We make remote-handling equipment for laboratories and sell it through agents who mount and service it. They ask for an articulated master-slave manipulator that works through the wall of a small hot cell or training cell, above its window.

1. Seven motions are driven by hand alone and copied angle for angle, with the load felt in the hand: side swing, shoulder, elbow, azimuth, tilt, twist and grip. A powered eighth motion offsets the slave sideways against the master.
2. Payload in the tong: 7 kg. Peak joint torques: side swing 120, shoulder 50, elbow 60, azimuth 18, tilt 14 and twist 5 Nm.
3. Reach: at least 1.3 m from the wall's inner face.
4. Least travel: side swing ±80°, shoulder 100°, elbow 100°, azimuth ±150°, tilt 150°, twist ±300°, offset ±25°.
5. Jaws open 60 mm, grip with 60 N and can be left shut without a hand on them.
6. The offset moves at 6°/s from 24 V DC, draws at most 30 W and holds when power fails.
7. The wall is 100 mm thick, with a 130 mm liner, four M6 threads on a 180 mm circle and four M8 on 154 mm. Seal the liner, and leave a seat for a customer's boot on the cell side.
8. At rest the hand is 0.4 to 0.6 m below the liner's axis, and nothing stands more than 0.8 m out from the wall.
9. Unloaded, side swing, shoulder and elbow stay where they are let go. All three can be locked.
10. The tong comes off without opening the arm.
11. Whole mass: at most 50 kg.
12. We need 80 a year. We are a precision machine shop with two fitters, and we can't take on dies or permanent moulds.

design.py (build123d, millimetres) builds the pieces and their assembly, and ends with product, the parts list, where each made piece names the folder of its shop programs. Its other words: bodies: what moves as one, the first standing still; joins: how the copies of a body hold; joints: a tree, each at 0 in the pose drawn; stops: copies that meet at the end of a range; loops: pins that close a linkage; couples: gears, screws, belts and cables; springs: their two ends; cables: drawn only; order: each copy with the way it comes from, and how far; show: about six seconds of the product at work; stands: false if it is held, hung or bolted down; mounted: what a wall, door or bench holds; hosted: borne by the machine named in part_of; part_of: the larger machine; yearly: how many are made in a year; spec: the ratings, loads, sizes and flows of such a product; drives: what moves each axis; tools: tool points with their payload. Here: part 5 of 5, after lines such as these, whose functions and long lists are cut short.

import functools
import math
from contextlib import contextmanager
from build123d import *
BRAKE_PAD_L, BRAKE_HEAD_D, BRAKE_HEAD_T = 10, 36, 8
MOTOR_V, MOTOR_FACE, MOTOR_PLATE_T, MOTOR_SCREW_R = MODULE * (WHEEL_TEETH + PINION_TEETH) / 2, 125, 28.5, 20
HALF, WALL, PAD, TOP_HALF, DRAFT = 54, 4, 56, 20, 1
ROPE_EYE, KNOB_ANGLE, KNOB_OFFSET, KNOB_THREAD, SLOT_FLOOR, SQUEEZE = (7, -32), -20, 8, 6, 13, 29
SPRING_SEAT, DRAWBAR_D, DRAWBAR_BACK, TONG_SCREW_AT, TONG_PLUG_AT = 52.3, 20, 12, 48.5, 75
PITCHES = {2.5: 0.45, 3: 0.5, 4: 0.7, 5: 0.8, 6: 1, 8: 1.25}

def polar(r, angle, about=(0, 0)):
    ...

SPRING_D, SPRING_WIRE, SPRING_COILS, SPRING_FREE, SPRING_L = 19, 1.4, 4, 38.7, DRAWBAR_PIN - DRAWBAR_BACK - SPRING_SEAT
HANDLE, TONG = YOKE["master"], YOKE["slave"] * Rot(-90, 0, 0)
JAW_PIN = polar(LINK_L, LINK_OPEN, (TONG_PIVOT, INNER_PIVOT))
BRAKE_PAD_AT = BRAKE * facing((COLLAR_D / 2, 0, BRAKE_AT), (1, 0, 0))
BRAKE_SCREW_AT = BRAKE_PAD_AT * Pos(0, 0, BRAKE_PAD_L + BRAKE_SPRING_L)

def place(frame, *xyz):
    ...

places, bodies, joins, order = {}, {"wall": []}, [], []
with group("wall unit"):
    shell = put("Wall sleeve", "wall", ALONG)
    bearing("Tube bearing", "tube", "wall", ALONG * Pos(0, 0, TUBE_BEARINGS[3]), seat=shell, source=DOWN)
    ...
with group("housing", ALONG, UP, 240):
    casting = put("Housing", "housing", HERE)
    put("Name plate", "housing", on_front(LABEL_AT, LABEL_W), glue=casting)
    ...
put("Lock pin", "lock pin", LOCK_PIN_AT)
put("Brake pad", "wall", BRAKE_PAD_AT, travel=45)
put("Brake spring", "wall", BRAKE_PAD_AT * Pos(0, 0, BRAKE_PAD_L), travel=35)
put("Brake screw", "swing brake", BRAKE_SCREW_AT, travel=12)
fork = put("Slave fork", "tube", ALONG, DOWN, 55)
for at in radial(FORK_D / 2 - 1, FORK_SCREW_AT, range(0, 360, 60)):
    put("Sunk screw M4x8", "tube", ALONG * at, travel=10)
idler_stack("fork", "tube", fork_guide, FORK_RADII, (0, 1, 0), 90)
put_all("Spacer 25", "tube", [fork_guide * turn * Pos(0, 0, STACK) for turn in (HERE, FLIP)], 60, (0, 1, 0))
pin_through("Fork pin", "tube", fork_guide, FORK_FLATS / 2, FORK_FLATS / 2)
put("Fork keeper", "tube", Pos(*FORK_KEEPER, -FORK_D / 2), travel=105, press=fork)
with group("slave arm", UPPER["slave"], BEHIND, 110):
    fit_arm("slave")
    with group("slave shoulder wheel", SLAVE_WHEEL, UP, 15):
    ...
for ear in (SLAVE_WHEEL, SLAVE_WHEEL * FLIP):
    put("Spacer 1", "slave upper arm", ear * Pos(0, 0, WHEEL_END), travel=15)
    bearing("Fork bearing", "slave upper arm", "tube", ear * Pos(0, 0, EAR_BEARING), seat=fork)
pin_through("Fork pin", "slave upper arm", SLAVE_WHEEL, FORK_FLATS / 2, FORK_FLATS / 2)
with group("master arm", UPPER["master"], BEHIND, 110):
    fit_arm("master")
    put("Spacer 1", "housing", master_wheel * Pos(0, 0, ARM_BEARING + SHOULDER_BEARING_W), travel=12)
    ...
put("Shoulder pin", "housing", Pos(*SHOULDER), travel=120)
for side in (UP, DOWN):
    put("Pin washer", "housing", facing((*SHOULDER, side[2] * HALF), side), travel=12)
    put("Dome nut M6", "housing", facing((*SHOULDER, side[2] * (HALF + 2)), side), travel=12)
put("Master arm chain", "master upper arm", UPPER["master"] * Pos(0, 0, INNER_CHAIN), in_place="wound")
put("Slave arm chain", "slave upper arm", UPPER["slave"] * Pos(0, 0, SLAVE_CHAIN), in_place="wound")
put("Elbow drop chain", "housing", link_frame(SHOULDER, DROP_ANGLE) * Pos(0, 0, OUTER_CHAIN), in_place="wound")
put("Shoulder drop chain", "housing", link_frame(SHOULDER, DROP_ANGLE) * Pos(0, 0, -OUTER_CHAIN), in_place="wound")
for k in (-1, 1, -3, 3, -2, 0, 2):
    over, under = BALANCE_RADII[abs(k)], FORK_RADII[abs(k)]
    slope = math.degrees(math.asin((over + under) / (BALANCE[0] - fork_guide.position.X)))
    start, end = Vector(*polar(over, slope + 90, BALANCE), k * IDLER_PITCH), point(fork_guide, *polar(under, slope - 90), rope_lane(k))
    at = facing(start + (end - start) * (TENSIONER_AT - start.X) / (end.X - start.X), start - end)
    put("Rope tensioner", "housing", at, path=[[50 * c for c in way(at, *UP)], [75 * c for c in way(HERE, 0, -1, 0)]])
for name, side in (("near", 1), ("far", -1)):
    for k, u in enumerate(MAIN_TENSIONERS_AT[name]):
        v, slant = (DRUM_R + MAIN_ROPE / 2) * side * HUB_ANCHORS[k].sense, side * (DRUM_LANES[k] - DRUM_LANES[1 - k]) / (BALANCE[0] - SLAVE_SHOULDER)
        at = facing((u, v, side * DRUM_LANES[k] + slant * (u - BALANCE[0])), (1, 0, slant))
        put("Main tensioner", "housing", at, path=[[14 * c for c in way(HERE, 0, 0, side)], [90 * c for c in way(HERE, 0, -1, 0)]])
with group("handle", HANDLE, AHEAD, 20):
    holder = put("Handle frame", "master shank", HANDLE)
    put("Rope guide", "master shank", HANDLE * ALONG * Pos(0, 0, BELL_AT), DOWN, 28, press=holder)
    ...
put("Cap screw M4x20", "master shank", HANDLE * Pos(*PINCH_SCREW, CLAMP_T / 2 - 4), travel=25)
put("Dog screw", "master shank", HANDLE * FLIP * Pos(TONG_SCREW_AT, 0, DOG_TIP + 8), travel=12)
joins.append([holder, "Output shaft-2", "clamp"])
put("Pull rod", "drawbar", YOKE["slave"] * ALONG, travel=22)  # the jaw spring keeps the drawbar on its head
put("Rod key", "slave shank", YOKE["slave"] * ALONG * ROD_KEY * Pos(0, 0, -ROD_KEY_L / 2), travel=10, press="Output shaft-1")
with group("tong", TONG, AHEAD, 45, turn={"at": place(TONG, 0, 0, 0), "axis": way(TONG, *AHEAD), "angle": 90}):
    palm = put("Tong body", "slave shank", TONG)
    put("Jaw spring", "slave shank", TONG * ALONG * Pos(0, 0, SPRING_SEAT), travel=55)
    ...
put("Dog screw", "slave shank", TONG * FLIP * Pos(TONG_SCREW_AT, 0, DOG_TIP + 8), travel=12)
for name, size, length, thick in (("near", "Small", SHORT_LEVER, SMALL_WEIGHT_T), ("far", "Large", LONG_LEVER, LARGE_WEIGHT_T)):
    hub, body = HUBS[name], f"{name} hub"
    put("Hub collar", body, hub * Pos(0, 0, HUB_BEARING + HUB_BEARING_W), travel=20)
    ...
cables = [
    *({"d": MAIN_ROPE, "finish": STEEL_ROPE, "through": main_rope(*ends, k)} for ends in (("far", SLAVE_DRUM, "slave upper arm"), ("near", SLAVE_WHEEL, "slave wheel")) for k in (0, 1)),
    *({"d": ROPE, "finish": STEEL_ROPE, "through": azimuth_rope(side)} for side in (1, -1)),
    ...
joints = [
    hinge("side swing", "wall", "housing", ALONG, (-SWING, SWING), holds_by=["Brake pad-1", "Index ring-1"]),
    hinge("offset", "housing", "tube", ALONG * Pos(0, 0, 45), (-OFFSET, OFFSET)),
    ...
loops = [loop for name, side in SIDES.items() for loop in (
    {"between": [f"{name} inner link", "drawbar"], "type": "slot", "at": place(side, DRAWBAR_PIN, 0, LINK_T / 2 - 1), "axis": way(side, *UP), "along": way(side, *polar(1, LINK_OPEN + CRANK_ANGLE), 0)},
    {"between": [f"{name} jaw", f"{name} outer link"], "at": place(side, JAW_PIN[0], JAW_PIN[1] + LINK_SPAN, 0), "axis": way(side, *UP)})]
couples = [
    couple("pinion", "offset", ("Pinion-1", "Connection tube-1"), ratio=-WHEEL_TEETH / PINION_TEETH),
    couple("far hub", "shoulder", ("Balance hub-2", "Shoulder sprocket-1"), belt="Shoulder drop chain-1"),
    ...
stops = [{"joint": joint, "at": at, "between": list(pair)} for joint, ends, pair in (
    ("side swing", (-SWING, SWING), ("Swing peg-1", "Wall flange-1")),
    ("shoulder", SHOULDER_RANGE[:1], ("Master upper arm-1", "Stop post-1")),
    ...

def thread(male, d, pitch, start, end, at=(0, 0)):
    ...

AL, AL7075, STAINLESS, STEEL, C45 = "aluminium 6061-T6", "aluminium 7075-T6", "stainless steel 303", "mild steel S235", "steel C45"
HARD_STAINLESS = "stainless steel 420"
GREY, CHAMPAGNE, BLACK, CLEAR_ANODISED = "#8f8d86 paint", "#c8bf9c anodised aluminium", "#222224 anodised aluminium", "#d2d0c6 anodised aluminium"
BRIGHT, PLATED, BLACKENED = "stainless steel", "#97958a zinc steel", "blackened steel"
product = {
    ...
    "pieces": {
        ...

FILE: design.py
        "Cap screw M4x20": {"bought": "ISO4762 M4x20", "finish": BLACKENED},
        "Cap screw M5x30": {"bought": "ISO4762 M5x30", "finish": BRIGHT},
        "Cap screw M6x20": {"bought": "ISO4762 M6x20", "finish": BRIGHT},
        "Cap screw M6x35": {"bought": "ISO4762 M6x35", "finish": BLACKENED},
        "Cap screw M6x60": {"bought": "ISO4762 M6x60", "finish": BLACKENED},
        "Cap screw M8x16": {"bought": "ISO4762 M8x16", "finish": BRIGHT},
        "Cap screw M8x100": {"bought": "ISO4762 M8x100", "finish": BRIGHT},
        "Sunk screw M3x6": {"bought": "ISO10642 M3x6", "finish": BLACKENED},
        "Sunk screw M3x12": {"bought": "ISO10642 M3x12", "finish": BRIGHT},
        "Sunk screw M4x8": {"bought": "ISO10642 M4x8", "finish": BRIGHT},
        "Sunk screw M4x10": {"bought": "ISO10642 M4x10", "finish": BLACKENED},
        "Sunk screw M4x12": {"bought": "ISO10642 M4x12", "finish": BRIGHT},
        "Sunk screw M5x16": {"bought": "ISO10642 M5x16", "finish": BRIGHT},
        "Button screw M4x6": {"bought": "ISO7380 M4x6", "finish": BRIGHT},
        "Button screw M4x12": {"bought": "ISO7380 M4x12", "finish": BRIGHT},
        "Button screw M5x16": {"bought": "ISO7380 M5x16", "finish": BRIGHT},
        "Button screw M6x12": {"bought": "ISO7380 M6x12", "finish": BRIGHT},
        "Set screw M3x4": {"bought": "ISO4026 M3x4", "finish": BLACKENED},
        "Set screw M4x4": {"bought": "ISO4026 M4x4", "finish": BLACKENED},
        "Set screw M4x6": {"bought": "ISO4026 M4x6", "finish": BLACKENED},
        "Set screw M5x10": {"bought": "ISO4026 M5x10", "finish": BLACKENED},
        "Dog screw": {"bought": "set screw with dog point, ISO 4028, M5 x 8, 45H", "finish": BLACKENED, "material": "alloy steel 42CrMo4", "grams": 0.8, "threads": [thread(True, 5, 0.8, 0, -5.5)]},
        "Grease plug": {"bought": "brass socket plug M6 x 3", "finish": "brass", "material": "brass C360", "grams": 0.6, "threads": [thread(True, 6, 1, 0, -3)]},
        "Wall bolt": {"bought": "ISO4017 M6x30", "finish": BRIGHT, "hosted": True},
        "Wall screw": {"bought": "ISO4762 M8x35", "finish": BRIGHT, "hosted": True},
        "Wall seal": {"bought": "ORING 125x3"},
        "Washer M6": {"bought": "ISO7089 M6", "finish": BRIGHT},
        "Lock nut M6": {"bought": "ISO7040 M6", "finish": BRIGHT},
        "Washer M8": {"bought": "ISO7089 M8", "finish": BRIGHT},
        "Dome nut M5": {"bought": "DIN1587 M5", "finish": BRIGHT},
        "Dome nut M6": {"bought": "DIN1587 M6", "finish": BRIGHT},
        "Buffer stud": {"bought": "ROD M5x30", "finish": BRIGHT},
        "Dowel 3x6": {"bought": "ISO2338 3x6", "finish": BRIGHT},
        "Spring pin": {"bought": "spring pin ISO 8752, 3 x 16", "finish": BLACKENED, "material": "spring steel", "grams": 0.6},
        "Rod key": {"bought": "spring pin ISO 8752, 2 x 6", "finish": BLACKENED, "material": "spring steel", "grams": 0.1},
        "Dowel 3x22": {"bought": "ISO2338 3x22", "finish": BLACKENED},
        "Dowel 4x18": {"bought": "ISO2338 4x18", "finish": BRIGHT},
        "Dowel 4x26": {"bought": "ISO2338 4x26", "finish": BRIGHT},
        "Dowel 5x10": {"bought": "ISO2338 5x10", "finish": BRIGHT},
        "Dowel 6x16": {"bought": "ISO2338 6x16", "finish": BRIGHT},
        "Dowel 6x40": {"bought": "ISO2338 6x40", "finish": BRIGHT},
        "Rope keeper": {"bought": "ISO2338 2x40", "finish": BRIGHT},
        "Pulley keeper": {"bought": "ISO2338 3x36", "finish": BLACKENED},
        "Fork keeper": {"bought": "ISO2338 4x100", "finish": BRIGHT},
        "Lever pin": {"bought": "ISO2338 6x22", "finish": BLACKENED},
        "Pulley pin": {"bought": "hardened dowel pin ISO 8734, 3 m6 x 8", "finish": BLACKENED, "material": "bearing steel 100Cr6", "grams": 0.4},
        "Gear peg": {"bought": "hardened dowel pin ISO 8734, 2.5 m6 x 10", "finish": BLACKENED, "material": "bearing steel 100Cr6", "grams": 0.4},
        "Crank pin": {"bought": "hardened dowel pin ISO 8734, 6 m6 x 40", "finish": BLACKENED, "material": "bearing steel 100Cr6", "grams": 8.8},
        "Elbow peg": {"bought": "hardened dowel pin ISO 8734, 6 m6 x 45", "finish": BLACKENED, "material": "bearing steel 100Cr6", "grams": 10.0},
        "Swing peg": {"bought": "hardened dowel pin ISO 8734, 6 m6 x 16", "finish": BLACKENED, "material": "bearing steel 100Cr6", "grams": 3.5},
        "Pivot bearing inner": {"bought": "full-complement ball bearing 6901-V, 12 x 24 x 6", "finish": BRIGHT, "material": HARD_STAINLESS, "grams": 5},
        "Pivot bearing outer": {"bought": "full-complement ball bearing 6901-V, 12 x 24 x 6", "finish": BRIGHT, "material": HARD_STAINLESS, "grams": 7},
        "Shoulder bearing inner": {"bought": "full-complement ball bearing 6001-V, 12 x 28 x 8", "finish": BRIGHT, "material": HARD_STAINLESS, "grams": 9},
        "Shoulder bearing outer": {"bought": "full-complement ball bearing 6001-V, 12 x 28 x 8", "finish": BRIGHT, "material": HARD_STAINLESS, "grams": 14},
        "Fork bearing inner": {"bought": "full-complement ball bearing 6201-V, 12 x 32 x 10", "finish": BRIGHT, "material": HARD_STAINLESS, "grams": 12},
        "Fork bearing outer": {"bought": "full-complement ball bearing 6201-V, 12 x 32 x 10", "finish": BRIGHT, "material": HARD_STAINLESS, "grams": 27},
        "Azimuth bearing inner": {"bought": "full-complement ball bearing 6805-V, 25 x 37 x 7", "finish": BRIGHT, "material": HARD_STAINLESS, "grams": 9},
        "Azimuth bearing outer": {"bought": "full-complement ball bearing 6805-V, 25 x 37 x 7", "finish": BRIGHT, "material": HARD_STAINLESS, "grams": 15},
        "Hub bearing inner": {"bought": "full-complement ball bearing 6905-V, 25 x 42 x 9", "finish": BRIGHT, "material": HARD_STAINLESS, "grams": 17},
        "Hub bearing outer": {"bought": "full-complement ball bearing 6905-V, 25 x 42 x 9", "finish": BRIGHT, "material": HARD_STAINLESS, "grams": 28},
        "Tube bearing inner": {"bought": "ball bearing 61818-2RS, 90 x 115 x 13", "finish": BRIGHT, "material": HARD_STAINLESS, "grams": 110},
        "Tube bearing outer": {"bought": "ball bearing 61818-2RS, 90 x 115 x 13", "finish": BRIGHT, "material": HARD_STAINLESS, "grams": 170},
        "Idler bearing": {"bought": "full-complement ball bearing 6801-V, 12 x 21 x 5, with a 0.1 shim ring", "finish": BRIGHT, "material": HARD_STAINLESS, "grams": 6.5},
        "Crank bearing": {"bought": "full-complement ball bearing 686-V, 6 x 13 x 3.5, with a 0.1 shim ring", "finish": BRIGHT, "material": HARD_STAINLESS, "grams": 2.1},
        "Pulley bearing": {"bought": "full-complement ball bearing 6800-V, 10 x 19 x 5", "finish": BRIGHT, "material": HARD_STAINLESS, "grams": 5.5},
        "Pinion needle cup": {"bought": "drawn cup needle bearing HK2010", "finish": BRIGHT, "material": "bearing steel 100Cr6", "grams": 12},
        "Hub needle cup": {"bought": "drawn cup needle bearing HK1210", "finish": BRIGHT, "material": "bearing steel 100Cr6", "grams": 4.6},
        "Gear needle cup": {"bought": "drawn cup needle bearing HK0609", "finish": BRIGHT, "material": "bearing steel 100Cr6", "grams": 2.5},
        "Shank needle cup": {"bought": "drawn cup needle bearing HK1012", "finish": BRIGHT, "material": "bearing steel 100Cr6", "grams": 4.8},
        "Nose needle cup": {"bought": "drawn cup needle bearing HK1010", "finish": BRIGHT, "material": "bearing steel 100Cr6", "grams": 4.1},
        "Thrust washer": {"bought": "bronze thrust washer 6 x 13 x 0.6", "finish": "bronze", "material": "phosphor bronze", "grams": 0.6},
        "Nose washer": {"bought": "bronze thrust washer 10 x 17 x 0.6", "finish": "bronze", "material": "phosphor bronze", "grams": 0.8},
        "Circlip": {"bought": "circlip DIN 471, 25 x 1.2", "finish": BLACKENED, "material": "spring steel", "grams": 1.9},
        "Side bevel": {"bought": "hardened bevel gear, module 1, 35 teeth, bore 10, cut to order", "finish": BLACKENED, "material": "case-hardening steel 16MnCr5", "grams": 23},
        "Output bevel": {"bought": "hardened bevel pinion, module 1, 16 teeth, D-bore 7, cut to order", "finish": BRIGHT, "material": "case-hardening steel 16MnCr5", "grams": 5},
        "Master arm chain": {"bought": "roller chain ISO 606 no. 35 with tie rods and turnbuckles", "finish": "#4a4844 steel", "material": C45, "grams": 210},
        "Slave arm chain": {"bought": "roller chain ISO 606 no. 35 with tie rods and turnbuckles", "finish": "#4a4844 steel", "material": C45, "grams": 265},
        "Elbow drop chain": {"bought": "roller chain ISO 606 no. 35 with tie rods and turnbuckles", "finish": "#4a4844 steel", "material": C45, "grams": 210},
        "Shoulder drop chain": {"bought": "roller chain ISO 606 no. 35 with tie rods and turnbuckles", "finish": "#4a4844 steel", "material": C45, "grams": 205},
        "Gearmotor": {"bought": "DC motor 24 V 20 W with 1000:1 planetary gearhead, 35 Nm, brake, limit switches and thermal fuse", "finish": "black paint", "material": STEEL, "grams": 1450, "threads": [thread(False, 5, 0.8, 0, 10, polar(MOTOR_SCREW_R, 45 + 90 * k)) for k in range(4)]},
        "Gearmotor shaft": {"bought": "DC motor 24 V 20 W with 1000:1 planetary gearhead, 35 Nm, brake, limit switches and thermal fuse", "finish": BRIGHT, "material": C45, "grams": 38},
        "Power switch": {"bought": "two-pole toggle switch, on-off, 28 V DC 5 A", "finish": "chrome", "material": "brass C360", "grams": 7, "threads": [thread(True, 6, 0.75, 6, -WALL)]},
        "Offset switch": {"bought": "polarity-reversing toggle switch, (on)-off-(on), with its cross links, 28 V DC 5 A", "finish": "chrome", "material": "brass C360", "grams": 7, "threads": [thread(True, 6, 0.75, 6, -WALL)]},
        "Cable clip": {"bought": "self-adhesive cable clip 10 x 10 x 7", "finish": "black plastic", "material": "PA6", "grams": 0.5},
        "Panel nut": {"bought": "panel nut M6 x 0.75", "finish": "chrome", "material": "brass C360", "grams": 1.2, "threads": [thread(False, 6, 0.75, 0, 2.5)]},
        "Rope tensioner": {"bought": "rigging screw M3 with two swage studs for 2 mm rope, 130 long", "finish": BRIGHT, "material": "stainless steel 316", "grams": 11},
        "Main tensioner": {"bought": "rigging screw M5 with two swage studs for 3.2 mm rope, 150 long", "finish": BRIGHT, "material": "stainless steel 316", "grams": 31},
        "Power socket": {"bought": "JACK 5.5x2.1"},
        "Fuse holder": {"bought": "panel fuse holder 5 x 20 with slow 1.6 A fuse", "finish": "black plastic", "material": "PBT-GF30", "grams": 5, "threads": [thread(True, 12, 1, 0, -10)]},
        "Current trip": {"bought": "two-way overcurrent cut-out for a DC motor, 24 V, set to 1.2 A", "finish": "black plastic", "material": "PBT-GF30", "grams": 25},
        "Lock knob": {"bought": "lobed press-on knob 26 x 7 for a 6 mm D-shaft", "finish": "black plastic", "material": "PA6-GF30", "grams": 4.5},
        "Lock ring": {"bought": "ORING 7.5x1.5"},
        "Brake knob": {"bought": "lobed knob with M6 x 45 stud, class 8.8", "finish": "black plastic", "material": "PA6-GF30", "grams": 15, "threads": [thread(True, KNOB_THREAD, PITCHES[KNOB_THREAD], 44, 0)]},
        "Hand grip": {"bought": "ribbed rubber hand grip for a 21 mm bar", "finish": "black rubber", "material": "rubber", "grams": 36},
        "Rope eye": {"bought": "swaged eye terminal for 2 mm rope, 4 mm eye", "finish": BLACKENED, "material": "stainless steel 316", "grams": 2},
        "Eye clip": {"bought": "DIN6799 3.2", "finish": BRIGHT},
        "Jaw clip": {"bought": "spring clip of a connecting link, ISO 606 no. 40", "finish": BRIGHT, "material": "spring steel", "grams": 0.5},
        "Small lead ring": {"bought": "lead counterweight ring 119.5 x 22 x 25.5", "finish": GREY, "material": "lead", "grams": 3120},
        "Large lead ring": {"bought": "lead counterweight ring 114.5 x 25 x 44", "finish": GREY, "material": "lead", "grams": 4875},
    },
    "bodies": bodies,
    "joins": joins,
    "joints": joints,
    "stops": stops,
    "loops": loops,
    "couples": couples,
    "springs": [{"copy": "Jaw spring-1", "from": ["slave shank", place(TONG, SPRING_SEAT, 0, 0)], "to": ["drawbar", place(TONG, SPRING_SEAT + SPRING_L, 0, 0)]},
                {"copy": "Brake spring-1", "from": ["wall", place(BRAKE_PAD_AT, 0, 0, BRAKE_PAD_L)], "to": ["swing brake", place(BRAKE_SCREW_AT, 0, 0, 0)]}],
    "cables": cables,
    "order": order,
    "drives": [{"joint": "offset", "by": ["Gearmotor-1", "Gearmotor shaft-1"], "rated": 70, "peak": 115, "speed": 6, "brake": True}],
    "tools": [{"on": "Tong body-1", "at": place(TONG, JAW_PIN[0] + 40, 0, 0), "payload_kg": 7}],
    "show": [
        {"move": {"elbow": -65, "shoulder": 25, "tilt": -30}, "seconds": 1.3},
        {"move": {"grip": SQUEEZE}, "seconds": 0.6},
        {"move": {"shoulder": -35, "elbow": -10, "side swing": 30, "offset": 7}, "seconds": 1.3},
        {"move": {"azimuth": 60, "twist": 180, "tilt": 30}, "seconds": 1.2},
        {"move": {"elbow": 0, "shoulder": 0, "side swing": 0, "azimuth": 0, "tilt": 0, "twist": 0, "offset": 0}, "seconds": 1.5},
        {"move": {"grip": 0}, "seconds": 0.5},
    ],
    "stands": False,
    "mounted": ["Wall flange-1", *(f"Wall {kind}-{k}" for kind in ("bolt", "screw") for k in range(1, 5))],
    "part_of": "hot cell wall",
    "spec": {
        "grams": 38000,
        "volts": 24,
        "watts": 30,
        "loads": [{"on": "Tong body-1", "newtons": 70, "way": [0, 0, -1]},
                  *({"joint": joint, "newton_metres": peak} for joint, peak in (("side swing", 120), ("shoulder", 50), ("elbow", 60), ("azimuth", 18), ("tilt", 14), ("twist", 5)))],
    },
}
